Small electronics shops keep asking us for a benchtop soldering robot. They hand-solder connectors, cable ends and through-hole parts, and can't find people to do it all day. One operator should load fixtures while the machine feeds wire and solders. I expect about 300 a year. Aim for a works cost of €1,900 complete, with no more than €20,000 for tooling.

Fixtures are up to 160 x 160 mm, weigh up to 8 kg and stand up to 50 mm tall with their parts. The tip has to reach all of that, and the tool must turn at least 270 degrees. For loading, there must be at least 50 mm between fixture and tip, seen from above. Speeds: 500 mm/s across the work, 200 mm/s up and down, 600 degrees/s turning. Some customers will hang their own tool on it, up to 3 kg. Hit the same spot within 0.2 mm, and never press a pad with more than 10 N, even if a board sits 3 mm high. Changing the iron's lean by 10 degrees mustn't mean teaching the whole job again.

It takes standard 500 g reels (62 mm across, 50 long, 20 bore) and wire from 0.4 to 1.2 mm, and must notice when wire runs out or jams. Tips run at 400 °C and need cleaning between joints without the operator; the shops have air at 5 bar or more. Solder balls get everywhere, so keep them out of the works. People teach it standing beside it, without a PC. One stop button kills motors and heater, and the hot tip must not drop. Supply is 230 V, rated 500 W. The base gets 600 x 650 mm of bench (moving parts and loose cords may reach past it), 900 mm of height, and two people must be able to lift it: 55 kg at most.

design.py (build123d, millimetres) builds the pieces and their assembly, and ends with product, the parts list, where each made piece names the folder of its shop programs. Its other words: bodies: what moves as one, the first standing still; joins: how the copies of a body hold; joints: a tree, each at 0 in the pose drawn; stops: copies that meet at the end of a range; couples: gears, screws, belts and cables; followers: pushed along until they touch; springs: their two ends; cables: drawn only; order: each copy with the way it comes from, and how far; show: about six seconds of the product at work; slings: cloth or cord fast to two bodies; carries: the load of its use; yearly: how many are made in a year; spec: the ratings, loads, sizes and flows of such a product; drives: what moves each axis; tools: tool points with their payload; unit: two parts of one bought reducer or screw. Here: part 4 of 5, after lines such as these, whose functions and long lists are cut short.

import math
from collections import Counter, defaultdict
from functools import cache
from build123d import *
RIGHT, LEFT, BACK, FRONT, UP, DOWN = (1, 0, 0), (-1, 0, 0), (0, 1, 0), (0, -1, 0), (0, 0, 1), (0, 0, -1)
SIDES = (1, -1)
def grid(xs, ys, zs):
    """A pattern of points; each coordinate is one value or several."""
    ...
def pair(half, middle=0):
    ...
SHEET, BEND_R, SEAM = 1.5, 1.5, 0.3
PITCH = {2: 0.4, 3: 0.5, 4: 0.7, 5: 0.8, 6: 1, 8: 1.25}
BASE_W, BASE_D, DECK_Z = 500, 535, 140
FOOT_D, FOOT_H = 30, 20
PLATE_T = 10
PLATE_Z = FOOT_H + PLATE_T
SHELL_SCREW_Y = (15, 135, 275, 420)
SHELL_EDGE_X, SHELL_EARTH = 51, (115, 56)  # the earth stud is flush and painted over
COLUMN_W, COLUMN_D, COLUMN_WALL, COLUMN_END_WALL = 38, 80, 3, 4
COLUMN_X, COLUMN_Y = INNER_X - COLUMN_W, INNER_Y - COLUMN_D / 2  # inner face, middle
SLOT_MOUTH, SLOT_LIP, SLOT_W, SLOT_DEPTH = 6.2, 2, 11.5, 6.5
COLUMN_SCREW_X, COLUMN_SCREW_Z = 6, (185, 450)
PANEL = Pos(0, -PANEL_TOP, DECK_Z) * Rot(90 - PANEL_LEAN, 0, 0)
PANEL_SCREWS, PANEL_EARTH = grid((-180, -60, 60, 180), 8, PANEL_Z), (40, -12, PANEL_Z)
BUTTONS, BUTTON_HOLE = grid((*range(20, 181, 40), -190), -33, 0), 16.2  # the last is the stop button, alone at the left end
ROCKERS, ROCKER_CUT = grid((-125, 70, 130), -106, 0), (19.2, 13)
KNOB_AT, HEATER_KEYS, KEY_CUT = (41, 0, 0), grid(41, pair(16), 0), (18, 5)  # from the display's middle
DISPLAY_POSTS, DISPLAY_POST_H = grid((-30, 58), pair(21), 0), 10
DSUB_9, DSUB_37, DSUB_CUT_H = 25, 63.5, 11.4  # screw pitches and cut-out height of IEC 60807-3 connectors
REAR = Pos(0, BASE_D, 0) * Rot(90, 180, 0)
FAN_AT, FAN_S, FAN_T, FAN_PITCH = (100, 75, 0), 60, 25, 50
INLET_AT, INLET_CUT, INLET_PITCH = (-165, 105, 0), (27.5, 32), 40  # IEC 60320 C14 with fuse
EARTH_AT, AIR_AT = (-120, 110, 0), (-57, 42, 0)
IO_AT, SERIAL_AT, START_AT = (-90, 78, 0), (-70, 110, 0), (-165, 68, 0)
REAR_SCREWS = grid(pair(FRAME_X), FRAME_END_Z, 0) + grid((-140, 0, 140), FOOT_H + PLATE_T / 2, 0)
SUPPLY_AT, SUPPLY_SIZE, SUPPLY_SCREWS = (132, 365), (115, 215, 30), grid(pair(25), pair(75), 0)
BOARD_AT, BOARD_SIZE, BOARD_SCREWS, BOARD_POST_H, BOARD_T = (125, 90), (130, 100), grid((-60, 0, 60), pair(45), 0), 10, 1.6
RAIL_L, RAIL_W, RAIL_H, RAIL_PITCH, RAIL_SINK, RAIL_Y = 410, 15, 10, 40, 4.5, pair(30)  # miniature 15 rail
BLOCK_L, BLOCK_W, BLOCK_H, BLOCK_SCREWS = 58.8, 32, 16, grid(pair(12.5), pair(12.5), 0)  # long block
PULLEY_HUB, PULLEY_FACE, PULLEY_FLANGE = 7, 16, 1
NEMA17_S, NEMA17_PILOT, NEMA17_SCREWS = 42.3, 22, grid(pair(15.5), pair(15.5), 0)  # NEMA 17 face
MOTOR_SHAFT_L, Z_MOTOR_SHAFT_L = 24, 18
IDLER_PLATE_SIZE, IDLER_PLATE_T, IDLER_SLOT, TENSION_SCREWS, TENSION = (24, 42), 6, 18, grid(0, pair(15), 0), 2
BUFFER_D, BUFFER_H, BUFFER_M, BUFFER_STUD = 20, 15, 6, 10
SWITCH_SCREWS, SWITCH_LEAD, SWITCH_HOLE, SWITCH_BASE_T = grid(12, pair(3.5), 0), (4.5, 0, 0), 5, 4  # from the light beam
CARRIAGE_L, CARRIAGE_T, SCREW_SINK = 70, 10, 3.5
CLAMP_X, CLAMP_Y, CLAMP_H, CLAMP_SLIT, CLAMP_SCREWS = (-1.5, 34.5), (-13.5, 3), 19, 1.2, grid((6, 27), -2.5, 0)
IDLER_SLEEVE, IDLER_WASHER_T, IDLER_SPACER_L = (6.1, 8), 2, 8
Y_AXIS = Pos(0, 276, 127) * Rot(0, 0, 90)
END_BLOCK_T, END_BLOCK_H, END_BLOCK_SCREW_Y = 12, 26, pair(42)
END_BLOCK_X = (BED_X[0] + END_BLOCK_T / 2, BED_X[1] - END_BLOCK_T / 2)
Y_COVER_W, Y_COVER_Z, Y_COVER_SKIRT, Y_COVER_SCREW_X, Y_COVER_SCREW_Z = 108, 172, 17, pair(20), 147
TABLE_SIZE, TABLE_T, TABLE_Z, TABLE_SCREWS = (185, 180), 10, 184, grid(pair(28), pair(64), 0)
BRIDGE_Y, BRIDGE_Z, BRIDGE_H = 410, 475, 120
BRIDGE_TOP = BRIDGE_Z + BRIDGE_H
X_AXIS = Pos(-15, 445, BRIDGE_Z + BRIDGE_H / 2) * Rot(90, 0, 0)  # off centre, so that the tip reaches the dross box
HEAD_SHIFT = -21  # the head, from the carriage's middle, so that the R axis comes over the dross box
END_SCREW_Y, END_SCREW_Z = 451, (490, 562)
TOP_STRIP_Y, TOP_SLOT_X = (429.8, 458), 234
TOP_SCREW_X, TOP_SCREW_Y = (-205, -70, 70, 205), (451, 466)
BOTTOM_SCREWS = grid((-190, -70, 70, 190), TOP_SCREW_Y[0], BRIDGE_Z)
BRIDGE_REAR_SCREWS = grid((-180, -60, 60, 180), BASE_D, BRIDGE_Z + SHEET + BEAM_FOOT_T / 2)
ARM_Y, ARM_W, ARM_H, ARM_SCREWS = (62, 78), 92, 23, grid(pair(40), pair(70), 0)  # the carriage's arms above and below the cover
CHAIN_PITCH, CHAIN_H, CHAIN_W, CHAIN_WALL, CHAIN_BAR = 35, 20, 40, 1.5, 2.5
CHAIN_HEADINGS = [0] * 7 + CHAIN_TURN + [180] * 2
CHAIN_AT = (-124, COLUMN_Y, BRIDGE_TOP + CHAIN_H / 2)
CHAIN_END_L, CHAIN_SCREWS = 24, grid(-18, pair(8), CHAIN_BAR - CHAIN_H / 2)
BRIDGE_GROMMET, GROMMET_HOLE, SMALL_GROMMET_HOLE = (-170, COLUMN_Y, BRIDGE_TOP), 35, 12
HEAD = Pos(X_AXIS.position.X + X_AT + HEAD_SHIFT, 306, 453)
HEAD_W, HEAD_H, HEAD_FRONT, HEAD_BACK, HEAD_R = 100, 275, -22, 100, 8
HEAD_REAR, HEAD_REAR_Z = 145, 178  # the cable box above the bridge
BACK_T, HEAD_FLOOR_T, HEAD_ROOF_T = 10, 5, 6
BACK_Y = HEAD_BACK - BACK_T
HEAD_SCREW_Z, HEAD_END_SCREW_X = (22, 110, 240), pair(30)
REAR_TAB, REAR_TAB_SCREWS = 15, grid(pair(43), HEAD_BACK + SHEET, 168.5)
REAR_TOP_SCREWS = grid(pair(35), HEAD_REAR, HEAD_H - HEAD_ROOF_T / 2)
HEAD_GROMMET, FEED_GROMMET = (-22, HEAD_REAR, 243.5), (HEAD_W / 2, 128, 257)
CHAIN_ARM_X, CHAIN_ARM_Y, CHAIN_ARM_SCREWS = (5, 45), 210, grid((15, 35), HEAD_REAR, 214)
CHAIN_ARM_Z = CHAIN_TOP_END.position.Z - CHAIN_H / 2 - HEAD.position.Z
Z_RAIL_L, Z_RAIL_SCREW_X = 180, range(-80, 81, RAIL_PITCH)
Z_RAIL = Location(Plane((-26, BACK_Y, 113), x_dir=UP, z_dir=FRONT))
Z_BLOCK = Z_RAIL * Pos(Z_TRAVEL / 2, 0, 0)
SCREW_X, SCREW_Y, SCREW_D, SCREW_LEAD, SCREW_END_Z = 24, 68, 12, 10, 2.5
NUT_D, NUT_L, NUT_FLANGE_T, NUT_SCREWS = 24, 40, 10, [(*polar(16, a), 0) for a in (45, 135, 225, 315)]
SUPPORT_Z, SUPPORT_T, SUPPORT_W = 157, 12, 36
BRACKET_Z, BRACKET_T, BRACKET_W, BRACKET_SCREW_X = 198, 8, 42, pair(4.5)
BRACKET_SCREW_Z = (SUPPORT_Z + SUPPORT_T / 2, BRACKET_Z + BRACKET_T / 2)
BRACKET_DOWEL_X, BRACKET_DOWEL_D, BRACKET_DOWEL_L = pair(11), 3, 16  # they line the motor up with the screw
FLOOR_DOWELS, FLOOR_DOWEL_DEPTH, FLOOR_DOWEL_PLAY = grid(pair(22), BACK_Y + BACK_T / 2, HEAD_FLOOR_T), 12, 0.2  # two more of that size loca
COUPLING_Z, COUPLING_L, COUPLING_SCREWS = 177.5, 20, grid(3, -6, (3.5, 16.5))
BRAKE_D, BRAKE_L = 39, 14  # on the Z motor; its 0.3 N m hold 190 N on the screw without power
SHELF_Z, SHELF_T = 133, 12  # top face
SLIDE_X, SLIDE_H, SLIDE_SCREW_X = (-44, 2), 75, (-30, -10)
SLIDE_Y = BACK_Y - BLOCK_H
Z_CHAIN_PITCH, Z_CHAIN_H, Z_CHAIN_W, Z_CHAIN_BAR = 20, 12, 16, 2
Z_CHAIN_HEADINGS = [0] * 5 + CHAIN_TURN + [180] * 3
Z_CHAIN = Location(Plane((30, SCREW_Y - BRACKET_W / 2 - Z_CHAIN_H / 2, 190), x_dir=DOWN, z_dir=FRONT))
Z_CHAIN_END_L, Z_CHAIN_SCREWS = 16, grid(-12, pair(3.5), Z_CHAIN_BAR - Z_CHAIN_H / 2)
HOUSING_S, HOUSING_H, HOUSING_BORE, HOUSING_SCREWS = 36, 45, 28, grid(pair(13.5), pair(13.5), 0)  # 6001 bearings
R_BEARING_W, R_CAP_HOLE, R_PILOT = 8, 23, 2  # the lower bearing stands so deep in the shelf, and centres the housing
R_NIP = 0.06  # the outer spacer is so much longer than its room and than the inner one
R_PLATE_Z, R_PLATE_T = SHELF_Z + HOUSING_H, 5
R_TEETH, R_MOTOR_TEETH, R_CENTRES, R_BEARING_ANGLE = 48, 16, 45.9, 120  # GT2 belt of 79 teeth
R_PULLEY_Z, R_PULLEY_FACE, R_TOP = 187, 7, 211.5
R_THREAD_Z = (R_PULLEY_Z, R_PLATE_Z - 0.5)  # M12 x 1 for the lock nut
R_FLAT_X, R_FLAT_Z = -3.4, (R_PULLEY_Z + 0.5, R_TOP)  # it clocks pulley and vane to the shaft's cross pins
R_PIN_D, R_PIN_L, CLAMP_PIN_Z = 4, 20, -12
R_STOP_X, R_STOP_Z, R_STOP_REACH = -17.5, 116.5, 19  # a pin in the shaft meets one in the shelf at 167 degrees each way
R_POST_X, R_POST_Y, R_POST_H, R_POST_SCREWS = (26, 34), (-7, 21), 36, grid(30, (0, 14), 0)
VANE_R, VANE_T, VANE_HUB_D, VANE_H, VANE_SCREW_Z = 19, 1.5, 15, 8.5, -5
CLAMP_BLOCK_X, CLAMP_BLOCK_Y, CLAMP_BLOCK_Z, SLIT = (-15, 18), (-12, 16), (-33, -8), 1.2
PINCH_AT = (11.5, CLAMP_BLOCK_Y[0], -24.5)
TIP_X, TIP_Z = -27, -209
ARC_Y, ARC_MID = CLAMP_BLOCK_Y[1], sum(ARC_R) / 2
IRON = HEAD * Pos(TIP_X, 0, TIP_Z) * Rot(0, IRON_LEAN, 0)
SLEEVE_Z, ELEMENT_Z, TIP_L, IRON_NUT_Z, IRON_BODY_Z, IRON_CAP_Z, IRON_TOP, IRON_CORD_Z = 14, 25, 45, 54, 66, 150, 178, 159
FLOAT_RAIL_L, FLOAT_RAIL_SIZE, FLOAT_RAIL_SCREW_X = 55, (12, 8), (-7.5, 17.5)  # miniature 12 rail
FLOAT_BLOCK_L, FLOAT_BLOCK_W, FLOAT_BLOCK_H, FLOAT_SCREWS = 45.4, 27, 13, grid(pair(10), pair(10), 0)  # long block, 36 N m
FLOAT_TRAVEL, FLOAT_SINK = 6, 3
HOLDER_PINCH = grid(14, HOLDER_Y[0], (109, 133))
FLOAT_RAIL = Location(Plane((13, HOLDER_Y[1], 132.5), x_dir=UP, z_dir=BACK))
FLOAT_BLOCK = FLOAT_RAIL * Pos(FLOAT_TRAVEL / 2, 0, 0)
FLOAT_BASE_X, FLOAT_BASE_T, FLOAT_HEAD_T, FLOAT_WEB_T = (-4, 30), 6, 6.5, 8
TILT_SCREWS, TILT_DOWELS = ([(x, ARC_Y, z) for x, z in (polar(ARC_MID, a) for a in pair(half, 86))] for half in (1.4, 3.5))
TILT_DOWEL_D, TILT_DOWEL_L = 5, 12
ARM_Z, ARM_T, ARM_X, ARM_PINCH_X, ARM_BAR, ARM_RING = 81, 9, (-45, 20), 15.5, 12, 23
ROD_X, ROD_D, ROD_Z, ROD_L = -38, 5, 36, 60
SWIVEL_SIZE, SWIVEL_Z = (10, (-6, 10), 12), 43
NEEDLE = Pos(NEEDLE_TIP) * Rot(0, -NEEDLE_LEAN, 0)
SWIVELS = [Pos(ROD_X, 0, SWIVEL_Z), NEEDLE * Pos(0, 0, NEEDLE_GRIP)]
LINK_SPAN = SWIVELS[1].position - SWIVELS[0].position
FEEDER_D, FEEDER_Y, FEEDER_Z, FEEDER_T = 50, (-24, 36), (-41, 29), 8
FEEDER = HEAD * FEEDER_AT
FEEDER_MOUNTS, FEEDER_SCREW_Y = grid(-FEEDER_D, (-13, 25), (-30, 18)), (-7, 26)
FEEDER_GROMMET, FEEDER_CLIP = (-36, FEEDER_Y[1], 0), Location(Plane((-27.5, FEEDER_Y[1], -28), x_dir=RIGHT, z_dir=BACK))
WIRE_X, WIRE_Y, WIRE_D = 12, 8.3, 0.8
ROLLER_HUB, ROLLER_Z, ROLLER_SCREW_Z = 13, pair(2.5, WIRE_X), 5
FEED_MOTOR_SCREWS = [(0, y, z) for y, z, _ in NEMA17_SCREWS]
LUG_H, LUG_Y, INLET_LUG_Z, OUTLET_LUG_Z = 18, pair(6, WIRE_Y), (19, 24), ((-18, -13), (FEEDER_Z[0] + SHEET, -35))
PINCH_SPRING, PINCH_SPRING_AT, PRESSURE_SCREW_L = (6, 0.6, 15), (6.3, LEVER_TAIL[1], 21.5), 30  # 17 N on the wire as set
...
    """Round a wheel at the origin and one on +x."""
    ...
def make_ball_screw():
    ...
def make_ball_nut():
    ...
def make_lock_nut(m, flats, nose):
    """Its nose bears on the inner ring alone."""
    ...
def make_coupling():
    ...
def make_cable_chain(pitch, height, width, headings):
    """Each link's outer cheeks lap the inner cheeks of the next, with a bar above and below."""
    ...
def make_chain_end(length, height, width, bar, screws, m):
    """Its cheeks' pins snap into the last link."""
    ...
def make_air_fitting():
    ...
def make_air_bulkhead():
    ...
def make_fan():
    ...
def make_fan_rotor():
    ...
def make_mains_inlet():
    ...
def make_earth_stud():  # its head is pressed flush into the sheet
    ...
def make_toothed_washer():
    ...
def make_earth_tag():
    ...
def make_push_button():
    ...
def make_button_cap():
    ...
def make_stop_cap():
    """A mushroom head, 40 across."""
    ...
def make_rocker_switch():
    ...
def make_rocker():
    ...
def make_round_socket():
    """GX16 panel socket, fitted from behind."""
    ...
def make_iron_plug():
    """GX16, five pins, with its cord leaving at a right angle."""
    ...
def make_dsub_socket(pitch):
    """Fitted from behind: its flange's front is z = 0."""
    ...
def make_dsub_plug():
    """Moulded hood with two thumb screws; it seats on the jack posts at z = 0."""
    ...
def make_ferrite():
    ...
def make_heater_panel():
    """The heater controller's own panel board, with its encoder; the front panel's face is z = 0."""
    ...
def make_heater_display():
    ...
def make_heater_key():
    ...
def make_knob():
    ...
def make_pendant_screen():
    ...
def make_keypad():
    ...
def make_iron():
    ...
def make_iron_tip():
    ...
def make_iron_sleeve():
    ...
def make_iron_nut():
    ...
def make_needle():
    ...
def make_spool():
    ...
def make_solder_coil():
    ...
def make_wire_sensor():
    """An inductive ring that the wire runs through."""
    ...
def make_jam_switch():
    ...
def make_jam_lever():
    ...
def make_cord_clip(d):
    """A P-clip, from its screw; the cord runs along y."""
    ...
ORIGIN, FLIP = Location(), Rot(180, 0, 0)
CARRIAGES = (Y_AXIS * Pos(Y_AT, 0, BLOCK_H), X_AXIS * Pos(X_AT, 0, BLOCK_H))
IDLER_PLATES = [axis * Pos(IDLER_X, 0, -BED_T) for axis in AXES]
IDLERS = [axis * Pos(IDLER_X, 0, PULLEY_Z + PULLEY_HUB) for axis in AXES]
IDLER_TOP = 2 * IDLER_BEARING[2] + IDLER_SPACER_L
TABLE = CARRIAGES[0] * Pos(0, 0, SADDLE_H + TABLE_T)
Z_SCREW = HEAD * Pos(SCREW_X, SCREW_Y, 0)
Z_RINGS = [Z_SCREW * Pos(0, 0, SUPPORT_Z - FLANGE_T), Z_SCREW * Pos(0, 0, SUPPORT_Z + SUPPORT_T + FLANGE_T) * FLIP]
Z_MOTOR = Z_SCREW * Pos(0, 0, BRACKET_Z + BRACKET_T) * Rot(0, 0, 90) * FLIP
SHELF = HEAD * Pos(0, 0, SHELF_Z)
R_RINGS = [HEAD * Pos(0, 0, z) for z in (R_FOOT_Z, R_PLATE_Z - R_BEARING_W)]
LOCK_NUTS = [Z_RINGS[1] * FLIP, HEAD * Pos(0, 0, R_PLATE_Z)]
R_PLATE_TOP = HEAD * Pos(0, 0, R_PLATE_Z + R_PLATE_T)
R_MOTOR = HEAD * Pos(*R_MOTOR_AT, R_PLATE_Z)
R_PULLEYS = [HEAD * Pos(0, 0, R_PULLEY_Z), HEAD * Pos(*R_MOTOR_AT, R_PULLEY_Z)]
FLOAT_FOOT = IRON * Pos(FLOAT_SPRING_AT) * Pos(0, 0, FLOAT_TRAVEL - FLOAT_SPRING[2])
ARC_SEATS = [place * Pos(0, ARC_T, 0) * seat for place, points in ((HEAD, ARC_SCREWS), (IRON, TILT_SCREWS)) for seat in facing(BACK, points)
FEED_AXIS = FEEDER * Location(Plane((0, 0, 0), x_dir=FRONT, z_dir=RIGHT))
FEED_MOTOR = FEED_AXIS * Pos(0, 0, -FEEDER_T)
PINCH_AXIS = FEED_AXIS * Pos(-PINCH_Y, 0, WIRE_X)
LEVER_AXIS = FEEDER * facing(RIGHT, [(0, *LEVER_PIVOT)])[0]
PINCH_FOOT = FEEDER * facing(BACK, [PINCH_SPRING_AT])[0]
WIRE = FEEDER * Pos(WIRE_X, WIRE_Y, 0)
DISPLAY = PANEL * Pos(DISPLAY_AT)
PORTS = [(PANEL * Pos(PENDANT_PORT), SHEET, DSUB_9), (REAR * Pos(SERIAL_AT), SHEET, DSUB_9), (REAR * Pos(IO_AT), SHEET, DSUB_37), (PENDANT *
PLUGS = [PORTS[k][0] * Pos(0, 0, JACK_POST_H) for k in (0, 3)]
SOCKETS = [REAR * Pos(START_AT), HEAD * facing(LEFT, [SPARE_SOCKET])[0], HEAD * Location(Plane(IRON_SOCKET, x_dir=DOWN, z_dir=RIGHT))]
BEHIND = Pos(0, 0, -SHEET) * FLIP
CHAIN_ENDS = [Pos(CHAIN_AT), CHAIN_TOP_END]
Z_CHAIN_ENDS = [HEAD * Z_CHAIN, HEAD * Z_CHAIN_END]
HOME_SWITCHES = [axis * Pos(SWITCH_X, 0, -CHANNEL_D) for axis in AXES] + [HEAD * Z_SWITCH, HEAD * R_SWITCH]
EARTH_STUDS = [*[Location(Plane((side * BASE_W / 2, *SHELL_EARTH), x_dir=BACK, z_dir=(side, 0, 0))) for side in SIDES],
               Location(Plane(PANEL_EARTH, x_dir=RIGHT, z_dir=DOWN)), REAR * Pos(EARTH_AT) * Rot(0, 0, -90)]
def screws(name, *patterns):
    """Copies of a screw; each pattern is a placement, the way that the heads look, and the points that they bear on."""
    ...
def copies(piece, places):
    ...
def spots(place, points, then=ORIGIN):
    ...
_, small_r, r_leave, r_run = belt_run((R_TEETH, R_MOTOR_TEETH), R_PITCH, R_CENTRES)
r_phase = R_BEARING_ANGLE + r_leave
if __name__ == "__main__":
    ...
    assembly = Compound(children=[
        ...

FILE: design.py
        *screws("Tension screw", *[(plate * Pos(0, 0, -IDLER_PLATE_T - WASHER_T), DOWN, TENSION_SCREWS) for plate in IDLER_PLATES]),  # Tension screw
        *copies(make_washer(), [p for plate in IDLER_PLATES for p in spots(plate * Pos(0, 0, -IDLER_PLATE_T), TENSION_SCREWS, FLIP)] + ARC_SEATS),  # Washer
        *screws("Idler bolt", *[(idler, UP, [(0, 0, IDLER_TOP + IDLER_WASHER_T)]) for idler in IDLERS]),  # Idler bolt
        *screws("Switch screw", *[(place * Pos(0, 0, SWITCH_BASE_T), UP, SWITCH_SCREWS) for place in HOME_SWITCHES]),  # Switch screw
        *screws("Block screw", *[(place * Pos(0, 0, CARRIAGE_T - SCREW_SINK), UP, BLOCK_SCREWS) for place in [c * Pos(0, y, 0) for c in CARRIAGES for y in RAIL_Y] + [HEAD * Z_BLOCK * Pos(0, 0, BLOCK_H)]]),  # Block screw
        *screws("Belt clamp screw", *[(carriage * Pos(0, 0, CARRIAGE_T - SCREW_SINK), UP, CLAMP_SCREWS) for carriage in CARRIAGES]),  # Belt clamp screw

        *screws("End block screw", (Y_AXIS, UP, grid(END_BLOCK_X, END_BLOCK_SCREW_Y, END_BLOCK_H))),  # End block screw
        *screws("Table screw", (TABLE, UP, TABLE_SCREWS)),  # Table screw

        HEAD * Pos(0, BACK_Y, 0) * make_back_plate(),  # Back plate-1
        HEAD * Z_RAIL * make_rail(Z_RAIL_L, Z_RAIL_SCREW_X),  # Z rail-1
        HEAD * Z_BLOCK * make_rail_block(),  # Z block-1
        SHELF * Pos(0, SLIDE_Y, 0) * make_z_slide(),  # Z slide-1
        SHELF * make_z_shelf(),  # Z shelf-1
        Z_SCREW * Pos(0, 0, SUPPORT_Z) * make_screw_support(),  # Screw support-1
        *copies(make_inner_ring(*Z_BEARING), Z_RINGS),  # Z inner ring
        *copies(make_outer_ring(*Z_BEARING, flange=22), Z_RINGS),  # Z outer ring
        Z_RINGS[0] * Pos(0, 0, Z_BEARING[2]) * make_z_spacer(),  # Z spacer-1
        Z_SCREW * make_ball_screw(),  # Ball screw-1
        Z_SCREW * Pos(0, 0, SHELF_Z - SHELF_T) * make_ball_nut(),  # Ball nut-1
        LOCK_NUTS[0] * make_lock_nut(*Z_LOCK_NUT),  # Z lock nut-1
        Z_SCREW * Pos(0, 0, COUPLING_Z) * make_coupling(),  # Coupling-1
        *screws("Coupling screw", (Z_SCREW * Pos(0, 0, COUPLING_Z), RIGHT, COUPLING_SCREWS)),  # Coupling screw
        Z_SCREW * Pos(0, 0, BRACKET_Z) * make_z_motor_bracket(),  # Z motor bracket-1
        Z_MOTOR * make_stepper(NEMA17_S, Z_MOTOR_L, NEMA17_PILOT, NEMA17_SCREWS, 5, rear_shaft=True),  # Z motor-1
        Z_MOTOR * Pos(0, 0, -Z_MOTOR_L) * make_motor_brake(),  # Z brake-1
        Z_MOTOR * make_stepper_shaft(5, Z_MOTOR_L + BRAKE_L, Z_MOTOR_SHAFT_L),  # Z motor shaft-1
        HEAD * Z_CHAIN * make_cable_chain(Z_CHAIN_PITCH, Z_CHAIN_H, Z_CHAIN_W, Z_CHAIN_HEADINGS),  # Z chain-1
        *copies(make_chain_end(Z_CHAIN_END_L, Z_CHAIN_H, Z_CHAIN_W, Z_CHAIN_BAR, Z_CHAIN_SCREWS, 3), Z_CHAIN_ENDS),  # Z chain end
        *screws("Chain screw", *[(end, UP, Z_CHAIN_SCREWS) for end in Z_CHAIN_ENDS]),  # Chain screw
        *copies(make_dowel(BRACKET_DOWEL_D, BRACKET_DOWEL_L), [HEAD * Pos(SCREW_X, 0, 0) * seat for z in BRACKET_SCREW_Z for seat in facing(FRONT, grid(BRACKET_DOWEL_X, HEAD_BACK, z))]),  # Bracket dowel
        *screws("Bracket screw", (HEAD * Pos(SCREW_X, 0, 0), BACK, [p for z in BRACKET_SCREW_Z for p in grid(BRACKET_SCREW_X, HEAD_BACK - 4.5, z)])),  # Bracket screw
        *screws("Z motor screw", (Z_SCREW * Pos(0, 0, BRACKET_Z), DOWN, NEMA17_SCREWS)),  # Z motor screw
        *screws("Ball nut screw", (Z_SCREW * Pos(0, 0, SHELF_Z - SHELF_T - NUT_FLANGE_T), DOWN, NUT_SCREWS)),  # Ball nut screw
        *screws("Shelf screw", (SHELF, DOWN, grid(SLIDE_SCREW_X, SLIDE_Y - CARRIAGE_T / 2, -SHELF_T))),  # Shelf screw
        *screws("Head bolt", (CARRIAGES[1] * Pos(HEAD_SHIFT, 0, 0), DOWN, ARM_SCREWS)),  # Head bolt

        HEAD * make_r_shaft(),  # R shaft-1
        SHELF * make_r_housing(),  # R housing-1
        *copies(make_inner_ring(12, HOUSING_BORE, R_BEARING_W), R_RINGS),  # R inner ring
        *copies(make_outer_ring(12, HOUSING_BORE, R_BEARING_W), R_RINGS),  # R outer ring
        R_RINGS[0] * Pos(0, 0, R_BEARING_W - R_NIP / 2) * make_r_spacer(),  # R spacer-1
        R_RINGS[0] * Pos(0, 0, R_BEARING_W) * make_r_inner_spacer(),  # R inner spacer-1
        *copies(make_dowel(R_PIN_D, R_PIN_L), [SHELF * Pos(R_STOP_X, 0, 0) * FLIP, HEAD * facing(LEFT, [(R_STOP_REACH, 0, R_STOP_Z)])[0]]),  # R stop pin
        LOCK_NUTS[1] * make_lock_nut(*R_LOCK_NUT),  # R lock nut-1
        HEAD * Pos(0, 0, R_PLATE_Z) * make_r_motor_plate(),  # R motor plate-1
        R_MOTOR * Rot(0, 0, 90) * make_stepper(NEMA17_S, R_MOTOR_L, NEMA17_PILOT, NEMA17_SCREWS, 5),  # R motor-1
        R_MOTOR * make_stepper_shaft(5, R_MOTOR_L),  # R motor shaft-1
        R_PULLEYS[0] * Rot(0, 0, 180) * make_pulley(R_TEETH, R_PITCH, R_PULLEY_FACE, PULLEY_HUB_D, 8, r_phase),  # R pulley-1
        R_PULLEYS[1] * make_pulley(R_MOTOR_TEETH, R_PITCH, R_PULLEY_FACE, ROLLER_HUB, 5, r_phase + math.degrees(r_run / small_r)),  # R motor pulley-1
        R_PULLEYS[0] * Pos(0, 0, PULLEY_HUB + PULLEY_FLANGE + 0.5) * Rot(0, 0, R_BEARING_ANGLE) * make_belt((R_TEETH, R_MOTOR_TEETH), R_PITCH, R_CENTRES, R_PULLEY_FACE - 1),  # R belt-1
        R_PLATE_TOP * make_r_switch_post(),  # R switch post-1
        HEAD * Pos(0, 0, R_TOP) * make_r_vane(),  # R vane-1
        *screws("Housing screw", (R_PLATE_TOP, UP, HOUSING_SCREWS)),  # Housing screw
        *screws("Small motor screw", (R_MOTOR * Pos(0, 0, R_PLATE_T), UP, NEMA17_SCREWS), (FEEDER * Pos(-SCREW_SINK, 0, 0), RIGHT, FEED_MOTOR_SCREWS)),  # Small motor screw
        *screws("Post screw", (HEAD * Pos(0, 0, R_PLATE_Z), DOWN, R_POST_SCREWS)),  # Post screw
        *screws("Set screw", *[(nut, RIGHT, [(m / 2 + 3.98, 0, LOCK_SCREW_Z)]) for nut, (m, _, _) in zip(LOCK_NUTS, (Z_LOCK_NUT, R_LOCK_NUT))],
                (R_PULLEYS[1], RIGHT, [(6, 0, PULLEY_HUB / 2)]), (HEAD, LEFT, grid(R_FLAT_X - 4, 0, (R_PULLEY_Z + PULLEY_HUB / 2, R_TOP + VANE_SCREW_Z))),
                (FEED_AXIS, RIGHT, [(6, 0, ROLLER_SCREW_Z)]), (WIRE, RIGHT, [(6.48, 0, DOG_Z + DOG_T / 2)]),
                (IRON, FRONT, grid(ROD_X, -ROD_D / 2 - 4, (ARM_Z + ARM_T / 2, SWIVEL_Z)))),  # Set screw

        HEAD * make_head_floor(),  # Head floor-1
        *copies(make_dowel(BRACKET_DOWEL_D, BRACKET_DOWEL_L), [HEAD * Pos(0, 0, FLOOR_DOWEL_DEPTH) * seat for seat in facing(DOWN, FLOOR_DOWELS)]),  # Floor dowel
        HEAD * Pos(0, 0, HEAD_H) * make_head_roof(),  # Head roof-1
        HEAD * make_head_cover(),  # Head cover-1
        HEAD * Pos(-HEAD_W / 2, 0, 0) * make_head_side_cover(),  # Head side cover-1
        HEAD * Pos(0, HEAD_REAR, 0) * make_head_rear_cover(),  # Head rear cover-1
        HEAD * Pos(0, HEAD_REAR, CHAIN_ARM_Z) * make_chain_arm(),  # Chain arm-1
        Pos(CHAIN_AT) * make_cable_chain(CHAIN_PITCH, CHAIN_H, CHAIN_W, CHAIN_HEADINGS),  # Cable chain-1
        *copies(make_chain_end(CHAIN_END_L, CHAIN_H, CHAIN_W, CHAIN_BAR, CHAIN_SCREWS, 4), CHAIN_ENDS),  # Chain end
        *copies(make_grommet(GROMMET_HOLE, 28), [Pos(BRIDGE_GROMMET), HEAD * facing(BACK, [HEAD_GROMMET])[0]]),  # Grommet
        *copies(make_grommet(SMALL_GROMMET_HOLE, 9), [HEAD * facing(RIGHT, [FEED_GROMMET])[0], FEEDER * facing(BACK, [FEEDER_GROMMET])[0]]),  # Small grommet
        *screws("Floor screw", (HEAD, DOWN, grid(HEAD_END_SCREW_X, BACK_Y + BACK_T / 2, 0))),  # Floor screw
        *screws("Head plate screw", (HEAD, UP, grid(HEAD_END_SCREW_X, BACK_Y + BACK_T / 2, HEAD_H))),  # Head plate screw
        *screws("Head cover screw", *[(HEAD, (side, 0, 0), grid(side * HEAD_W / 2, BACK_Y + BACK_T / 2, HEAD_SCREW_Z)) for side in SIDES], (HEAD, BACK, REAR_TAB_SCREWS + REAR_TOP_SCREWS),
                *[(FEEDER, way, grid(-FEEDER_T / 2, FEEDER_SCREW_Y, z)) for way, z in zip((DOWN, UP), FEEDER_Z)]),  # Head cover screw

        Pos(0, 0, DECK_Z) * make_right_shell(),  # Right shell-1
        Pos(0, 0, DECK_Z) * make_left_shell(),  # Left shell-1
        *copies(make_deck_seal(), [Pos(side * SHELL_EDGE_X, BASE_D / 2, DECK_Z) * Rot(0, 0, 90 - 90 * side) for side in SIDES]),  # Deck seal
        PANEL * make_front_panel(),  # Front panel-1
        REAR * make_rear_panel(),  # Rear panel-1
        Pos(0, 0, Y_COVER_Z) * make_y_cover(),  # Y cover-1
        *copies(make_column_cover(), [column * Pos(0, 0, DECK_Z - PLATE_Z) for column in COLUMNS]),  # Column cover
        Pos(0, BRIDGE_Y, BRIDGE_Z + BRIDGE_H / 2) * make_bridge_front_cover(),  # Bridge front cover-1
        Pos(0, TOP_STRIP_Y[0], BRIDGE_TOP) * make_bridge_top_strip(),  # Bridge top strip-1
        Pos(0, TOP_STRIP_Y[0], BRIDGE_Z + SHEET) * make_bridge_bottom_strip(),  # Bridge bottom strip-1
        Pos(0, BASE_D, BRIDGE_TOP) * make_bridge_rear_cover(),  # Bridge rear cover-1
        *screws("Cover screw", *[(ORIGIN, (side, 0, 0), grid(side * BASE_W / 2, END_SCREW_Y, END_SCREW_Z)) for side in SIDES], (ORIGIN, DOWN, BOTTOM_SCREWS),
                *[(ORIGIN, UP, grid(TOP_SCREW_X, y, BRIDGE_TOP)) for y in TOP_SCREW_Y], (ORIGIN, BACK, BRIDGE_REAR_SCREWS),
                *[(ORIGIN, (side, 0, 0), grid(side * BASE_W / 2, SHELL_SCREW_Y, FOOT_H + PLATE_T / 2)) for side in SIDES], (ORIGIN, DOWN, PANEL_SCREWS), (REAR, UP, REAR_SCREWS),
                *[(ORIGIN, (0, side, 0), grid(pair(COLUMN_X + COLUMN_SCREW_X), COLUMN_Y + side * (COLUMN_D / 2 + SHEET), COLUMN_SCREW_Z)) for side in SIDES],
                *[(ORIGIN, way, grid(Y_COVER_SCREW_X, y, Y_COVER_SCREW_Z)) for way, y in ((FRONT, 0), (BACK, BASE_D))], *[(end, UP, CHAIN_SCREWS) for end in CHAIN_ENDS]),  # Cover screw
        *screws("Short cover screw", (HEAD * Pos(0, SHEET, 0), BACK, CHAIN_ARM_SCREWS), (FEEDER * Pos(SHEET, 0, 0), RIGHT, FEEDER_MOUNTS), (SPOOL_AT * Pos(0, 0, SHEET), UP, STAND_SCREWS)),  # Short cover screw
        *copies(make_clinch_nut(4), spots(CHAIN_ENDS[0], CHAIN_SCREWS, Pos(0, 0, -CHAIN_BAR) * BEHIND) + [FEEDER * seat * BEHIND for seat in facing(RIGHT, FEEDER_MOUNTS)]
                + [HEAD * seat * BEHIND for seat in facing(BACK, CHAIN_ARM_SCREWS)] + spots(CHAIN_ENDS[1], CHAIN_SCREWS, Pos(0, 0, -CHAIN_BAR) * BEHIND)),  # Clinch nut

        *copies(make_push_button(), spots(PANEL, BUTTONS[:-1])),  # Push button
        *copies(make_button_cap(), spots(PANEL, BUTTONS[:-1])),  # Push button cap
        PANEL * Pos(BUTTONS[-1]) * make_push_button(),  # Stop button-1
        PANEL * Pos(BUTTONS[-1]) * make_stop_cap(),  # Stop button cap-1
        *copies(make_round_socket(), SOCKETS),  # Round socket
        *copies(make_nut(16, 18, 3), spots(PANEL, BUTTONS, BEHIND) + SOCKETS),  # Panel nut
        SOCKETS[2] * make_iron_plug(),  # Iron plug-1
        *copies(make_rocker_switch(), spots(PANEL, ROCKERS)),  # Rocker switch
        *copies(make_rocker(), spots(PANEL, ROCKERS)),  # Rocker
        *copies(make_clinch_standoff(), spots(DISPLAY, DISPLAY_POSTS, FLIP)),  # Clinch standoff
        DISPLAY * make_heater_panel(),  # Heater panel-1
        DISPLAY * make_heater_display(),  # Heater display-1
        *copies(make_heater_key(), spots(DISPLAY, HEATER_KEYS)),  # Heater key
        DISPLAY * Pos(KNOB_AT) * make_knob(),  # Knob-1
        *copies(make_dsub_socket(DSUB_9), [place * Pos(0, 0, -wall) for place, wall, pitch in PORTS if pitch == DSUB_9]),  # Serial socket
        REAR * Pos(IO_AT) * Pos(0, 0, -SHEET) * make_dsub_socket(DSUB_37),  # IO socket-1
        *copies(make_hex_standoff(JACK_POST_H), [place * Pos(x, 0, 0) for place, _, pitch in PORTS for x in pair(pitch / 2)]),  # Jack post
        *copies(make_dsub_plug(), PLUGS),  # Pendant plug
        FERRITE * make_ferrite(),  # Ferrite-1
        REAR * Pos(FAN_AT) * Pos(0, 0, -SHEET) * make_fan(),  # Fan-1
        REAR * Pos(FAN_AT) * Pos(0, 0, -SHEET) * make_fan_rotor(),  # Fan rotor-1
        REAR * Pos(INLET_AT) * make_mains_inlet(),  # Mains inlet-1
        *copies(make_earth_stud(), [stud * FLIP for stud in EARTH_STUDS]),  # Earth stud
        *copies(make_toothed_washer(), [stud * BEHIND for stud in EARTH_STUDS]),  # Toothed washer
        *copies(make_earth_tag(), [stud * BEHIND * Pos(0, 0, 0.5) for stud in EARTH_STUDS]),  # Earth tag
        *copies(make_nut(4, 7, 3.2), [stud * BEHIND * Pos(0, 0, 1.3) for stud in EARTH_STUDS] + spots(REAR * Pos(FAN_AT), grid(pair(FAN_PITCH / 2), pair(FAN_PITCH / 2), -FAN_T), BEHIND)),  # Nut
        *copies(make_clinch_nut(3), spots(REAR * Pos(INLET_AT), grid(pair(INLET_PITCH / 2), 0, 0), BEHIND)),  # Small clinch nut
        REAR * Pos(AIR_AT) * make_air_bulkhead(),  # Air inlet-1
        REAR * Pos(AIR_AT) * BEHIND * make_nut(12, 14, 4),  # Air inlet nut-1
        *screws("Fan screw", (REAR * Pos(FAN_AT), UP, grid(pair(FAN_PITCH / 2), pair(FAN_PITCH / 2), 0))),  # Fan screw
        *screws("Inlet screw", (REAR * Pos(INLET_AT), UP, grid(pair(INLET_PITCH / 2), 0, 3))),  # Inlet screw

        HEAD * make_shaft_clamp(),  # Shaft clamp-1
        HEAD * facing(RIGHT, [(CLAMP_BLOCK_X[0], 0, CLAMP_PIN_Z)])[0] * make_dowel(R_PIN_D, R_PIN_L),  # Clamp pin-1
        HEAD * Pos(TIP_X, ARC_Y, TIP_Z) * Rot(90, 0, 0) * make_arc_plate(),  # Arc plate-1
        IRON * make_float_base(),  # Float base-1
        *copies(make_dowel(TILT_DOWEL_D, TILT_DOWEL_L), [IRON * Pos(0, -FLOAT_HEAD_T, 0) * seat for seat in facing(BACK, TILT_DOWELS)]),  # Arc dowel
        IRON * FLOAT_RAIL * make_rail(FLOAT_RAIL_L, FLOAT_RAIL_SCREW_X, *FLOAT_RAIL_SIZE),  # Float rail-1
        IRON * FLOAT_BLOCK * make_rail_block(FLOAT_BLOCK_L, FLOAT_BLOCK_W, FLOAT_BLOCK_H, 3, FLOAT_RAIL_SIZE, FLOAT_SCREWS, 3.5),  # Float block-1
        IRON * make_iron_holder(),  # Iron holder-1
        FLOAT_FOOT * make_float_spring(),  # Float spring-1
        IRON * make_iron(),  # Iron-1
        IRON * make_iron_tip(),  # Iron tip-1
        IRON * make_iron_sleeve(),  # Iron sleeve-1
        IRON * make_iron_nut(),  # Iron nut-1
        IRON * Pos(0, 0, ARM_Z) * make_needle_arm(),  # Needle arm-1
        IRON * Pos(ROD_X, 0, ROD_Z) * make_needle_rod(),  # Needle rod-1
        *copies(make_swivel_block(), [IRON * swivel for swivel in SWIVELS]),  # Swivel block
        IRON * SWIVELS[0] * Location(Plane((0, SWIVEL_SIZE[1][1], 0), x_dir=LINK_SPAN, z_dir=BACK)) * make_swivel_link(),  # Swivel link-1
        IRON * NEEDLE * make_needle_holder(),  # Needle holder-1
        IRON * NEEDLE * make_needle(),  # Needle-1
        IRON * SWIVELS[1] * facing(FRONT, [(0, -8.48, 0)])[0] * make_thumb_screw(3, 6),  # Needle thumb screw-1
        *screws("Pinch screw", (HEAD * Pos(0, 4, 0), FRONT, [PINCH_AT]), (IRON * Pos(0, 4, 0), FRONT, HOLDER_PINCH)),  # Pinch screw
        *screws("Arc screw", *[(seat, UP, [(0, 0, WASHER_T)]) for seat in ARC_SEATS]),  # Arc screw
        *screws("Float rail screw", (IRON * FLOAT_RAIL, UP, grid(FLOAT_RAIL_SCREW_X, 0, FLOAT_RAIL_SIZE[1] - RAIL_SINK))),  # Float rail screw
        *screws("Float screw", (IRON * FLOAT_BLOCK * Pos(0, 0, FLOAT_BLOCK_H + FLOAT_BASE_T - FLOAT_SINK), UP, FLOAT_SCREWS)),  # Float screw
        *screws("Arm screw", (IRON, FRONT, [(ARM_PINCH_X, -ARM_BAR / 2, ARM_Z + ARM_T / 2)])),  # Arm screw
        *screws("Link screw", *[(IRON * swivel, BACK, [(0, SWIVEL_SIZE[1][1] + SHEET, 0)]) for swivel in SWIVELS]),  # Link screw

        FEEDER * make_feeder_box(),  # Feeder box-1
        FEEDER * make_feeder_body(),  # Feeder body-1
        FEED_MOTOR * Rot(0, 0, -90) * make_stepper(NEMA17_S, FEED_MOTOR_L, NEMA17_PILOT, NEMA17_SCREWS, 5),  # Feed motor-1
        FEED_MOTOR * make_stepper_shaft(5, FEED_MOTOR_L),  # Feed motor shaft-1
        FEED_AXIS * make_drive_roller(),  # Drive roller-1
        FEEDER * make_pinch_lever(),  # Pinch lever-1
        PINCH_AXIS * make_pinch_roller(),  # Pinch roller-1
        PINCH_AXIS * Pos(0, 0, -2) * make_inner_ring(*PINCH_BEARING),  # Pinch inner ring-1
        PINCH_AXIS * Pos(0, 0, -2) * make_outer_ring(*PINCH_BEARING),  # Pinch outer ring-1
        PINCH_FOOT * make_pinch_spring(),  # Pinch spring-1

        PINCH_FOOT * Pos(0, 0, PINCH_SPRING[2]) * make_thumb_screw(3, PRESSURE_SCREW_L),  # Pressure thumb screw-1
        WIRE * Pos(0, 0, INLET_LUG_Z[1]) * make_inlet_guide(),  # Inlet guide-1
        WIRE * make_outlet_guide(),  # Outlet guide-1
        WIRE * Pos(0, 0, DOG_Z) * make_jam_dog(),  # Jam dog-1
        WIRE * Pos(0, 0, OUTLET_LUG_Z[1][1]) * make_jam_spring(),  # Jam spring-1
        FEEDER * Pos(JAM_SWITCH_AT) * make_jam_switch(),  # Jam switch-1
        FEEDER * Pos(JAM_SWITCH_AT) * make_jam_lever(),  # Jam switch lever-1
        FEEDER * make_wire_sensor(),  # Wire sensor-1
        *copies(make_hex_standoff(GUARD_POST_H), [FEEDER * seat for seat in facing(RIGHT, GUARD_POSTS)]),  # Guard standoff
        FEEDER * Pos(GUARD_POST_H, 0, 0) * make_feeder_guard(),  # Feeder guard-1
        FEEDER * FEEDER_CLIP * make_cord_clip(MULTI_D),  # Cord clip-1
        FEEDER * FEEDER_CLIP * BEHIND * make_clinch_nut(3),  # Hard clinch nut-1
        FEEDER * facing(RIGHT, [FEEDER_LEAD_HOLE])[0] * make_lead_bush(FEEDER_LEAD_D),  # Feeder bush-1
        *screws("Clip screw", (FEEDER * FEEDER_CLIP, UP, [(0, 0, CLIP_T)])),  # Clip screw
        LEVER_AXIS * make_shoulder_screw(),  # Lever screw-1
        *screws("Roller screw", (PINCH_AXIS, UP, [(0, 0, 2)])),  # Roller screw
        *screws("Sensor screw", (FEEDER, RIGHT, [WIRE_SENSOR_SCREW])),  # Sensor screw
        *screws("Microswitch screw", (FEEDER * Pos(JAM_SWITCH_AT) * Pos(JAM_SWITCH_T, 0, 0), RIGHT, JAM_SWITCH_SCREWS)),  # Microswitch screw
        *screws("Guard screw", (FEEDER * Pos(GUARD_POST_H + GUARD_T, 0, 0), RIGHT, GUARD_POSTS)),  # Guard screw

        SPOOL_AT * make_spool_stand(),  # Spool stand-1
        AXLE * make_spool_axle(),  # Spool axle-1
        AXLE * make_spool(),  # Spool-1
        AXLE * make_solder_coil(),  # Solder coil-1
        AXLE * Pos(0, 0, SPOOL_L) * make_drag_collar(),  # Drag collar-1
        AXLE * Pos(0, 0, SPOOL_L + COLLAR_T) * make_drag_spring(),  # Drag spring-1
        AXLE * Pos(0, 0, AXLE_CLIP_Z) * make_e_clip(*AXLE_CLIP),  # Axle clip-1
        *copies(make_thumb_screw(4, AXLE_SCREW_L), [AXLE * Pos(0, 0, AXLE_L + SHEET), AXLE * BEHIND]),  # Axle screw

        DROSS * make_dross_seat(),  # Dross seat-1
        DROSS * Pos(0, BOX_Y, SEAT_FLOOR) * make_dross_box(),  # Dross box-1
        DROSS * Pos(JET_AT) * make_air_jet(),  # Air jet-1
        DROSS * Pos(JET_AT) * FLIP * make_air_fitting(),  # Air fitting-1
        *screws("Jet screw", (DROSS * Pos(JET_AT), RIGHT, [(JET_SPIGOT / 2 + 9.97, 0, SEAT_FLOOR / 2)])),  # Jet screw
        *screws("Seat screw", (DROSS, UP, SEAT_SCREWS)),  # Seat screw

        PENDANT * make_pendant_bottom(),  # Pendant bottom-1
        PENDANT * make_pendant_top(),  # Pendant top-1
        PENDANT * Pos(0, 0, PENDANT_BOARD_Z) * make_pendant_board(),  # Pendant board-1
        PENDANT * Pos(0, SCREEN_Y, PENDANT_BOARD_Z + BOARD_T) * make_pendant_screen(),  # Pendant screen-1
        PENDANT * Pos(0, SCREEN_Y, PENDANT_H - BEZEL_T) * make_pendant_bezel(),  # Pendant bezel-1
        PENDANT * Pos(0, KEYPAD_Y, PENDANT_H - BEZEL_T) * make_keypad(),  # Keypad-1
        *screws("Pendant screw", (PENDANT * Pos(0, 0, PENDANT_SINK), DOWN, PENDANT_BOSSES)),  # Pendant screw
    ])


# ---------------------------------------------------------------- parts list

def made(names, material, finish, **more):
    return {name: {"folder": name.lower().replace(" ", "_"), "material": material, "finish": finish, **more} for name in names.split(", ")}


def bought(name, material, finish, grams=None, threads=(), **more):
    return {"bought": name, "material": material, "finish": finish, **({"grams": grams} if grams else {}), **({"threads": threads} if threads else {}), **more}


def female(m, way, points, depth, pitch=None):
    return [{"male": False, "d": m, "pitch": pitch or PITCH[m], "from": p, "to": Vector(p) - Vector(way) * depth} for p in points]


def male(m, z0, z1, pitch=None, x=0):
    return [{"male": True, "d": m, "pitch": pitch or PITCH[m], "from": (x, 0, z0), "to": (x, 0, z1)}]


def standoff(height):
    return bought(f"hexagon standoff M3 x {height}, male-female", "brass", "nickel", threads=male(3, 0, -6) + female(3, UP, [(0, 0, height)], min(height - 1, 7)))


def stepper(piece, name, grams, tapped=True):
    return {piece: bought(name, "laminated steel", "black paint", grams, female(3, UP, NEMA17_SCREWS, 4.5) * tapped), piece + " shaft": bought(name, "steel", "ground steel")}


def hub_thread(hub, bore, m=3, ways=(RIGHT,)):
    return [thread for way in ways for thread in female(m, way, [radial(way, hub / 2, PULLEY_HUB / 2)], (hub - bore) / 2)]


def lock_nut(m, flats, _):
    corner = flats / math.sqrt(3)
    return bought(f"bearing lock nut M{m} x 1 with a radial set screw", "steel", "blackened steel", threads=female(m, DOWN, ZERO, LOCK_NUT_H, 1) + female(3, RIGHT, [(corner, 0, LOCK_SCREW_Z)], corner - m / 2))


def thumb_screw(m, length, finish):
    return bought(f"knurled thumb screw M{m} x {length}, low", "steel", finish, threads=male(m, 0, -length))


ALU, DC01, STAINLESS, ZERO = "aluminium 6061-T6", "steel DC01", "stainless steel 304", [(0, 0, 0)]
WHITE, YELLOW, GREY = "#dcdccb paint", "#f6c21c paint", "#ccd2da paint"
RAIL_SET, Z_RAIL_SET = (f"profile rail and carriage miniature 15, long, {length} long, 6.37 kN" for length in (RAIL_L, Z_RAIL_L))
FLOAT_SET = f"profile rail and carriage miniature 12, long, {FLOAT_RAIL_L} long, 3.72 kN"
BALL_SCREW = "ball screw and nut 12 x 10, thread 152 long, 3.9 kN"
Z_MOTOR_SET = "NEMA stepper motor 17, 42 x 48, D shaft 5 x 18, 0.55 N m, 2 A, with spring-applied brake 0.3 N m, 24 V 5 W"
HEATER_SET = "soldering station controller module 230 V in, 48 V 150 W out, with panel board, fuse and sensor-fault cut-out"
IRON_SET = "robot soldering iron 48 V 150 W with temperature sensor"
CHAIN_SET = "cable chain, outside 20 x 40, R45, 13 links, with end brackets"
Z_CHAIN_SET = "cable chain, outside 12 x 16, R25, 12 links, with end brackets"
PUSH, STOP = "panel push button 16 mm, momentary, 3 A", "emergency stop button 16 mm, red mushroom head 40, latching, turned to release, normally closed, 3 A"
ROCKER_SET, FAN_SET = "snap-in rocker switch KCD1, red, 250 V 10 A", "axial fan 60 x 60 x 25, 24 V 2 W"
JAM_SET, SOLDER = "subminiature microswitch 13 with lever, 3 A", "solder wire 0.8 mm, 500 g reel"
BLOCK_THREADS = female(3, UP, moved((0, 0, BLOCK_H), BLOCK_SCREWS), 4)

pieces = {
    **made("Base plate, Side frame, Bed riser, Y bed, End block, Saddle, Table, Idler plate, Belt clamp, Stop block, X carriage, Head floor, Head roof, Screw support, Z motor bracket, Z shelf, "
           "Back plate, Z slide, R housing, R motor plate, R switch post, R vane, Shaft clamp, Arc plate, Float base, Iron holder, Needle arm, Swivel block, Pinch lever, Spool axle", ALU, "aluminium"),
    **made("Feeder body", ALU, "aluminium", threads=female(5, UP, [(WIRE_X, WIRE_Y, INLET_LUG_Z[1])], 5)),
    **made("Column, X beam", "aluminium 6063-T6", "aluminium"),
    **made("Right shell, Left shell, Rear panel, Y cover, Column cover, Bridge rear cover, Dross box", DC01, WHITE),
    **made("Front panel, Bridge front cover, Bridge top strip, Bridge bottom strip", DC01, YELLOW),
    **made("Head cover, Head side cover, Head rear cover", DC01, GREY),
    **made("Chain arm", "structural steel S355", GREY),
    **made("Supply tray", "galvanised steel DX51D", "zinc steel"),
    **made("Feeder box, Spool stand, Swivel link", STAINLESS, "stainless steel"),
    **made("Idler washer, Idler spacer, Z spacer, R inner spacer, Needle rod, Needle holder, Outlet guide, Jam dog", "stainless steel 303", "stainless steel"),
    **made("R shaft", "alloy steel 42CrMo4", "nickel", threads=male(12, *R_THREAD_Z, 1)),
    **made("R spacer", ALU, "aluminium"),
    **made("Inlet guide", "stainless steel 303", "stainless steel", threads=male(5, -1.5, -5)),
    **made("Drive roller, Pinch roller", "tool steel O1", "ground steel"),
    **made("Pinch spring, Float spring, Jam spring, Drag spring", "spring steel", "zinc steel"),
    **made("Drag collar", "acetal (POM)", "black plastic"),
    **made("Dross seat", ALU, "black paint"),
    **made("Air jet", "brass C360", "nickel"),
    **made("Feeder guard", "acrylic", "clear"),
    **made("Pendant bezel", "acrylic", "#3a3450 plastic"),
    **made("Pendant top, Pendant bottom", "ABS", "#c4c0ae plastic"),
    **made("Motion board, Pendant board", "FR4", "green"),
    **{name: {"bought": f"{standard} {'M' * (standard != TAPPING)}{m}x{length}", "finish": "zinc steel"} for name, (standard, m, length) in SCREWS.items()},
    **{name: {"bought": standard} for name, standard in {
        "Nut": "ISO4032 M4", "Washer": "ISO7089 M4", "Clinch nut": "CLINCH M4", "Small clinch nut": "CLINCH M3", "Earth stud": "STUD M4x12", "Home flag": "ISO2338 3x20",
        "Frame dowel": "ISO2338 5x16", "Bracket dowel": "ISO2338 3x16", "Floor dowel": "ISO2338 3x16", "Arc dowel": "ISO2338 5x12", "R stop pin": "ISO2338 4x20", "Clamp pin": "ISO2338 4x20", "Axle clip": "DIN6799 9",
        "Idler inner ring": "BEARING 686", "Idler outer ring": "BEARING 686", "R inner ring": "BEARING 6001", "R outer ring": "BEARING 6001",
        "Pinch inner ring": "BEARING 623", "Pinch outer ring": "BEARING 623"}.items()},
    **{f"Z {ring} ring": bought("flanged ball bearing F698ZZ, 8 x 19 x 6", "bearing steel", "ground steel") for ring in ("inner", "outer")},
    "Foot": bought("rubber foot with stud 30 x 20, M8 x 10, 40 kg", "rubber", "black rubber", 28, male(8, 0, -PLATE_T)),
    "Buffer": bought("rubber buffer 20 x 15 with stud M6 x 10", "rubber", "black rubber", 12, male(BUFFER_M, 0, -BUFFER_STUD)),
    "Deck seal": bought("self-adhesive EPDM foam strip 25 x 3", "EPDM foam", "black rubber", 6),
    "Clinch standoff": bought("self-clinching standoff M3 x 10, blind, thread 6 deep", "steel", YELLOW, threads=female(3, UP, [(0, 0, DISPLAY_POST_H)], 6)),
    "Slot nut": bought("T-slot nut with sprung ball, slot 6, M5", "steel", "zinc steel", threads=female(5, LEFT, [(SLOT_LIP, 0, 0)], 4)),
    "Panel nut": bought("panel nut M16 x 1", "brass", "nickel", threads=female(16, DOWN, ZERO, 3, 1)),
    "Air inlet nut": bought("panel nut M12 x 1", "brass", "nickel", threads=female(12, DOWN, ZERO, 4, 1)),
    "Z lock nut": lock_nut(*Z_LOCK_NUT), "R lock nut": lock_nut(*R_LOCK_NUT),
    "Board standoff": standoff(BOARD_POST_H), "Guard standoff": standoff(GUARD_POST_H), "Jack post": standoff(JACK_POST_H),
    "Needle thumb screw": thumb_screw(3, 6, "blackened steel"), "Pressure thumb screw": thumb_screw(3, PRESSURE_SCREW_L, "stainless steel"), "Axle screw": thumb_screw(4, AXLE_SCREW_L, "stainless steel"),
    "Lever screw": bought("shoulder screw 4 x 10, M3, 12.9", "steel", "blackened steel", threads=male(3, -1.5, -7)),
    "Rail": bought(RAIL_SET, "bearing steel", "ground steel", 435), "Rail block": bought(RAIL_SET, "bearing steel", "ground steel", 92, BLOCK_THREADS),
    "Z rail": bought(Z_RAIL_SET, "bearing steel", "ground steel", 186), "Z block": bought(Z_RAIL_SET, "bearing steel", "ground steel", 92, BLOCK_THREADS),
    "Float rail": bought(FLOAT_SET, "bearing steel", "ground steel", 36),
    "Float block": bought(FLOAT_SET, "bearing steel", "ground steel", 54, female(3, UP, moved((0, 0, FLOAT_BLOCK_H), FLOAT_SCREWS), 3.5)),
    **stepper("Belt motor", "NEMA stepper motor 23, 56 x 56, D shaft 8 x 24, 1.2 N m, 2.8 A", 680, tapped=False),
    **stepper("Z motor", Z_MOTOR_SET, 360), "Z brake": bought(Z_MOTOR_SET, "steel", "blackened steel", 100),
    **stepper("R motor", "NEMA stepper motor 17, 42 x 40, D shaft 5, 0.42 N m, 1.7 A", 280),
    **stepper("Feed motor", "NEMA stepper motor 17, 42 x 34, D shaft 5, 0.26 N m, 1.3 A", 220),
    "Drive pulley": bought("timing pulley HTD 3M, 20 teeth, 15 mm belt, bore 8", "aluminium", "aluminium", threads=hub_thread(PULLEY_HUB_D, 8, 4, (RIGHT, BACK))),
    "Idler": bought("idler pulley HTD 3M, 20 teeth, 15 mm belt, for two 686 bearings", "aluminium", "aluminium"),
    "R pulley": bought("timing pulley GT2, 48 teeth, 6 mm belt, bore 8", "aluminium", "aluminium", threads=hub_thread(PULLEY_HUB_D, 8)),
    "R motor pulley": bought("timing pulley GT2, 16 teeth, 6 mm belt, hub 13 with one set screw, bore 5", "aluminium", "aluminium", threads=hub_thread(ROLLER_HUB, 5)),
    "Belt": bought("timing belt HTD 3M, 15 wide, endless, 945 long, 315 teeth", "rubber", "black rubber", 32, flexible=True),
    "R belt": bought("timing belt GT2, 6 wide, endless, 158 long, 79 teeth", "rubber", "black rubber", 1.2, flexible=True),
    "Ball screw": bought(BALL_SCREW, "bearing steel", "bright steel", 141, male(8, SUPPORT_Z + SUPPORT_T + FLANGE_T - 1, COUPLING_Z - 0.5, 1)),
    "Ball nut": bought(BALL_SCREW, "bearing steel", "grey steel", 137),
    "Coupling": bought("clamping beam coupling 19 x 20, bores 5 and 6", "aluminium", "aluminium", threads=female(2.5, RIGHT, moved((-3.5, 0, 0), COUPLING_SCREWS), 6, 0.45)),
    "Home switch": bought("slotted optical home sensor 24 V, 5 mm slot", "PBT", "black plastic", 3),
    "Cable chain": bought(CHAIN_SET, "PA6", "#26262b plastic", 170, flexible=True),
    "Chain end": bought(CHAIN_SET, "PA6", "#26262b plastic"),
    "Z chain": bought(Z_CHAIN_SET, "PA6", "#26262b plastic", 22, flexible=True), "Z chain end": bought(Z_CHAIN_SET, "PA6", "#26262b plastic"),
    "Grommet": bought("rubber grommet for a 35 mm hole, bore 28", "rubber", "black rubber"),
    "Small grommet": bought("rubber grommet for a 12 mm hole, bore 9", "rubber", "black rubber"),
    "Lead bush": bought("rubber sleeve grommet for a 5 mm hole, 8 long", "rubber", "black rubber"), "Feeder bush": bought("rubber sleeve grommet for an 8 mm hole, 8 long", "rubber", "black rubber"),
    "Cord clip": bought("P-clip for a 5 mm cord", "PA6", "black plastic"),
    "Hard clinch nut": bought("self-clinching nut M3, hardened for stainless sheet", "steel", "stainless steel", threads=female(3, DOWN, [(0, 0, -0.9)], 2.4)),
    "Power supply": bought("switching power supply with fan, 230 V in, 24 V 14.6 A 350 W out", "aluminium", "aluminium", 760, female(4, DOWN, SUPPLY_SCREWS, 5)),
    "Stepper driver": bought("microstep driver module 24 V, 1 to 4.2 A, with keyed plugs", "aluminium", "black paint", 280),
    "Heater controller": bought(HEATER_SET, "aluminium", "aluminium", 1500), "Heater panel": bought(HEATER_SET, "FR4", "green", 25),
    "Heater display": bought(HEATER_SET, "glass", "#45b8f0 plastic", 15), "Heater key": bought(HEATER_SET, "ABS", "#d8d8d0 plastic"),
    "Knob": bought("push-on control knob 16, bore 6, chrome plated", "ABS", "chrome"),
    "Mains filter": bought("mains filter 250 V 6 A", "steel", "zinc steel", 70),
    "Stop relay": bought("power relay, two poles 250 V AC or 28 V DC 30 A, coil 24 V", "PBT", "black plastic", 85),
    "Terminal strip": bought("terminal strip, 3 poles, 250 V 16 A", "PA6", "white plastic", 15), "Sensor strip": bought("terminal strip, 7 poles, 3.5 pitch", "PA6", "green plastic", 12),
    "Earth bar": bought("earth terminal bar, 6 ways", "brass", "brass", 30),
    "Air valve": bought("solenoid air valve 2/2, 24 V 3 W, push-in 4", "aluminium", "black paint", 60),
    "Air regulator": bought("in-line air regulator, preset to 0.4 MPa, push-in 4", "aluminium", "aluminium", 40),
    "Air fitting": bought("push-in fitting M5, tube 4", "brass", "nickel", threads=male(5, 0, -4)),
    "Air inlet": bought("push-in bulkhead union, tube 4", "brass", "nickel", threads=male(12, 0, -18, 1)),
    "Fan": bought(FAN_SET, "PBT", "black plastic", 38), "Fan rotor": bought(FAN_SET, "PBT", "dark grey plastic", 26),
    "Mains inlet": bought("IEC appliance inlet C14, 10 A, with fuse T4A, screwed", "PA6", "black plastic", 18),
    "Earth tag": bought("ring terminal M4 for the earth wire", "copper", "tin"), "Toothed washer": bought("toothed lock washer for M4", "spring steel", "zinc steel"),
    "Push button": bought(PUSH, STAINLESS, "stainless steel", 14, male(16, 0, -15, 1)), "Push button cap": bought(PUSH, STAINLESS, "stainless steel", 2),
    "Stop button": bought(STOP, "PA6", "black plastic", 14, male(16, 0, -15, 1)), "Stop button cap": bought(STOP, "PA6", "red plastic", 12),
    "Rocker switch": bought(ROCKER_SET, "PA6", "#5a1410 plastic", 3), "Rocker": bought(ROCKER_SET, "PC", "red plastic", 1),
    "Round socket": bought("GX16 panel socket, 5 pins, keyed, 5 A", "zinc", "chrome", 9, male(16, -SHEET, 9, 1)),
    "Iron plug": bought("GX16 angled plug, 5 pins, keyed, 5 A", "zinc", "black plastic", 18, female(16, DOWN, [(0, 0, 4)], 5, 1)),
    "Serial socket": bought("D-sub panel socket, 9 pins", "steel", "zinc steel", 7, female(3, UP, grid(pair(DSUB_9 / 2), 0, 0), 5)),
    "IO socket": bought("D-sub panel socket, 37 pins", "steel", "zinc steel", 18, female(3, UP, grid(pair(DSUB_37 / 2), 0, 0), 5)),
    "Pendant plug": bought("moulded D-sub plug, 9 pins, with thumb screws", "PVC", "#1c2358 plastic", 22, [t for x in pair(DSUB_9 / 2) for t in male(3, 0, -3, x=x)]),
    "Ferrite": bought("moulded ferrite sleeve for a 6 mm cord", "ferrite", "black plastic", 25),
    "Pendant screen": bought("graphic LCD module 128 x 64, 5 V, backlit", "glass", "white plastic", 35),
    "Keypad": bought("self-adhesive membrane keypad 5 x 8", "PET", "#8d949c plastic", 8),
    "Iron": bought(IRON_SET, STAINLESS, "stainless steel", 85, male(12, IRON_NUT_Z + 2, IRON_BODY_Z + 2, 1)), "Iron tip": bought(IRON_SET, "copper", "tin", 7),
    "Iron sleeve": bought(IRON_SET, STAINLESS, "stainless steel", 5), "Iron nut": bought(IRON_SET, "steel", "blackened steel", 8, female(12, UP, [(0, 0, IRON_BODY_Z)], 10, 1)),
    "Needle": bought("feed needle 2 x 1.2 x 28 with a coned inlet", STAINLESS, "stainless steel"),
    "Spool": bought(SOLDER, "PS", "#3f9fd6 plastic", 20), "Solder coil": bought(SOLDER, "tin", "grey steel", 500),
    "Wire sensor": bought("inductive ring sensor 24 V, bore 3", "PBT", "black plastic", 6),
    "Jam switch": bought(JAM_SET, "PBT", "black plastic", 1), "Jam switch lever": bought(JAM_SET, "stainless spring steel 301", "stainless steel"),
}


# ---------------------------------------------------------------- order of assembly; each step takes the next copies of its pieces and gives them to a body

bodies, taken = defaultdict(list, frame=[]), Counter()


def take(body, names):
    """Names are parted by commas; "4 Nut" takes four, and "Idler outer ring > y idler" gives that piece to another body."""
    out = []
    for item in names.split(", "):
        name, _, other = item.partition(" > ")
        count, name = name.split(" ", 1) if name[0].isdigit() else (1, name)
        for _ in range(int(count)):
            taken[name] += 1
            out.append(f"{name}-{taken[name]}")
            bodies[other or body].append(out[-1])
    return out


def fit(body, *steps):
    """Each step is (pieces, the way that they come from, travel); a name alone starts a group."""
    return [{"put": take(body, step)} if isinstance(step, str) else {"put": take(body, step[0]), "from": step[1], "travel": step[2] if len(step) > 2 else 40} for step in steps]


def group(name, steps, *path):
    """Built aside, then brought in; the path leads from its place outward."""
    return [{"group": name, "steps": steps}, {"put": ["@" + name], "path": path}]


def laid(body, name, how="wound"):
    return [{"put": take(body, name), "in_place": how}]


def toward(place, way, length=1):
    return ((place * Pos(way)).position - place.position) * length


def earthed(way):
    """A panel's stud comes from outside, along way, and the rest from inside."""
    return [("Earth stud", way, 15), *[(name, -Vector(way), 15) for name in ("Toothed washer", "Earth tag", "Nut")]]


def belt_axis_steps(axis, n, carriage):
    along, across, up, down = (toward(axis, way) for way in (RIGHT, BACK, UP, DOWN))
    rings = "Idler inner ring > frame, Idler outer ring"
    return [
        *fit("frame", ("2 Rail", up), ("20 Rail screw", up), (f"2 Rail block > {n}", -along, 290), ("2 Stop block", up), ("4 Stop screw", up), ("Buffer", along), ("Buffer", -along),
             ("Lead bush", down), ("Home switch", up), ("2 Switch screw", up), ("Idler plate", down), ("2 Washer", down), ("2 Tension screw", down), ("Idler washer", up)),
        *group(f"{n} idler", fit(f"{n} idler", "Idler", (rings, down), ("Idler spacer > frame", up), (rings, up)), up * 40),
        *fit("frame", ("Idler washer", up), ("Idler bolt", up)),
        *group(f"{n} motor", fit(f"{n} motor", "Belt motor > frame, Belt motor shaft", ("Drive pulley", up), ("Pulley screw", along), ("Pulley screw", across)), down * 35),
        *fit("frame", ("4 Motor screw", down, 70), (f"Belt clamp > {n}", up)), *laid("frame", "Belt"),
        *group(f"{n} carriage", fit(n, carriage, ("Home flag", up)), up * 40), *fit(n, ("8 Block screw", up), ("2 Belt clamp screw", up)),
    ]


OUT, IN = toward(PANEL, UP), toward(PANEL, DOWN)
ALONG_IRON, ALONG_NEEDLE = toward(IRON, UP), toward(IRON * NEEDLE, UP)
Z_RING_PAIR, R_RING_PAIR = "Z inner ring > z screw, Z outer ring", "R inner ring > r, R outer ring"
order = [
    *fit("frame", "Base plate", ("4 Foot", DOWN), ("10 Frame dowel", UP), ("2 Column", UP), ("8 Column bolt", DOWN), ("8 Slot nut", UP, 450), ("2 Side frame, 3 Bed riser", UP), ("14 Frame screw", DOWN),
         ("4 Slot screw", LEFT), ("4 Slot screw", RIGHT)),
    *group("supply", fit("frame", "Supply tray", ("Power supply", UP), ("4 Supply screw", DOWN)), (0, 0, 120)),
    *fit("frame", ("5 Stepper driver, Heater controller, Mains filter, Stop relay, Terminal strip, Earth bar, Air valve, Air regulator", UP, 120), ("24 Unit screw, 2 Strip screw, 4 Valve screw", UP, 120),
         ("6 Board standoff", UP), ("Motion board", UP), ("6 Board screw", UP)),
    *group("y axis", fit("frame", "Y bed", ("2 Frame dowel", UP)) + belt_axis_steps(Y_AXIS, "y", "Saddle"), (0, 0, 100)),
    *fit("frame", ("6 Bed screw", UP), ("2 End block", UP), ("4 End block screw", UP)),
    *fit("frame", ("X beam", UP), ("2 Frame dowel", UP, 140), ("8 Column bolt", UP, 140)), *belt_axis_steps(X_AXIS, "x", "X carriage"),
    *fit("frame", ("Bridge front cover", FRONT, 80), ("2 Cover screw", RIGHT), ("2 Cover screw", LEFT), ("Bridge bottom strip", DOWN), ("4 Cover screw", DOWN), ("Bridge top strip", UP), ("4 Cover screw", UP)),
    *group("bridge rear cover", fit("frame", "Bridge rear cover", ("2 Clinch nut", DOWN), ("Grommet", UP)), (0, 0, 6), (0, 100, 0)),
    *fit("frame", ("4 Cover screw", UP), ("4 Cover screw", BACK)),
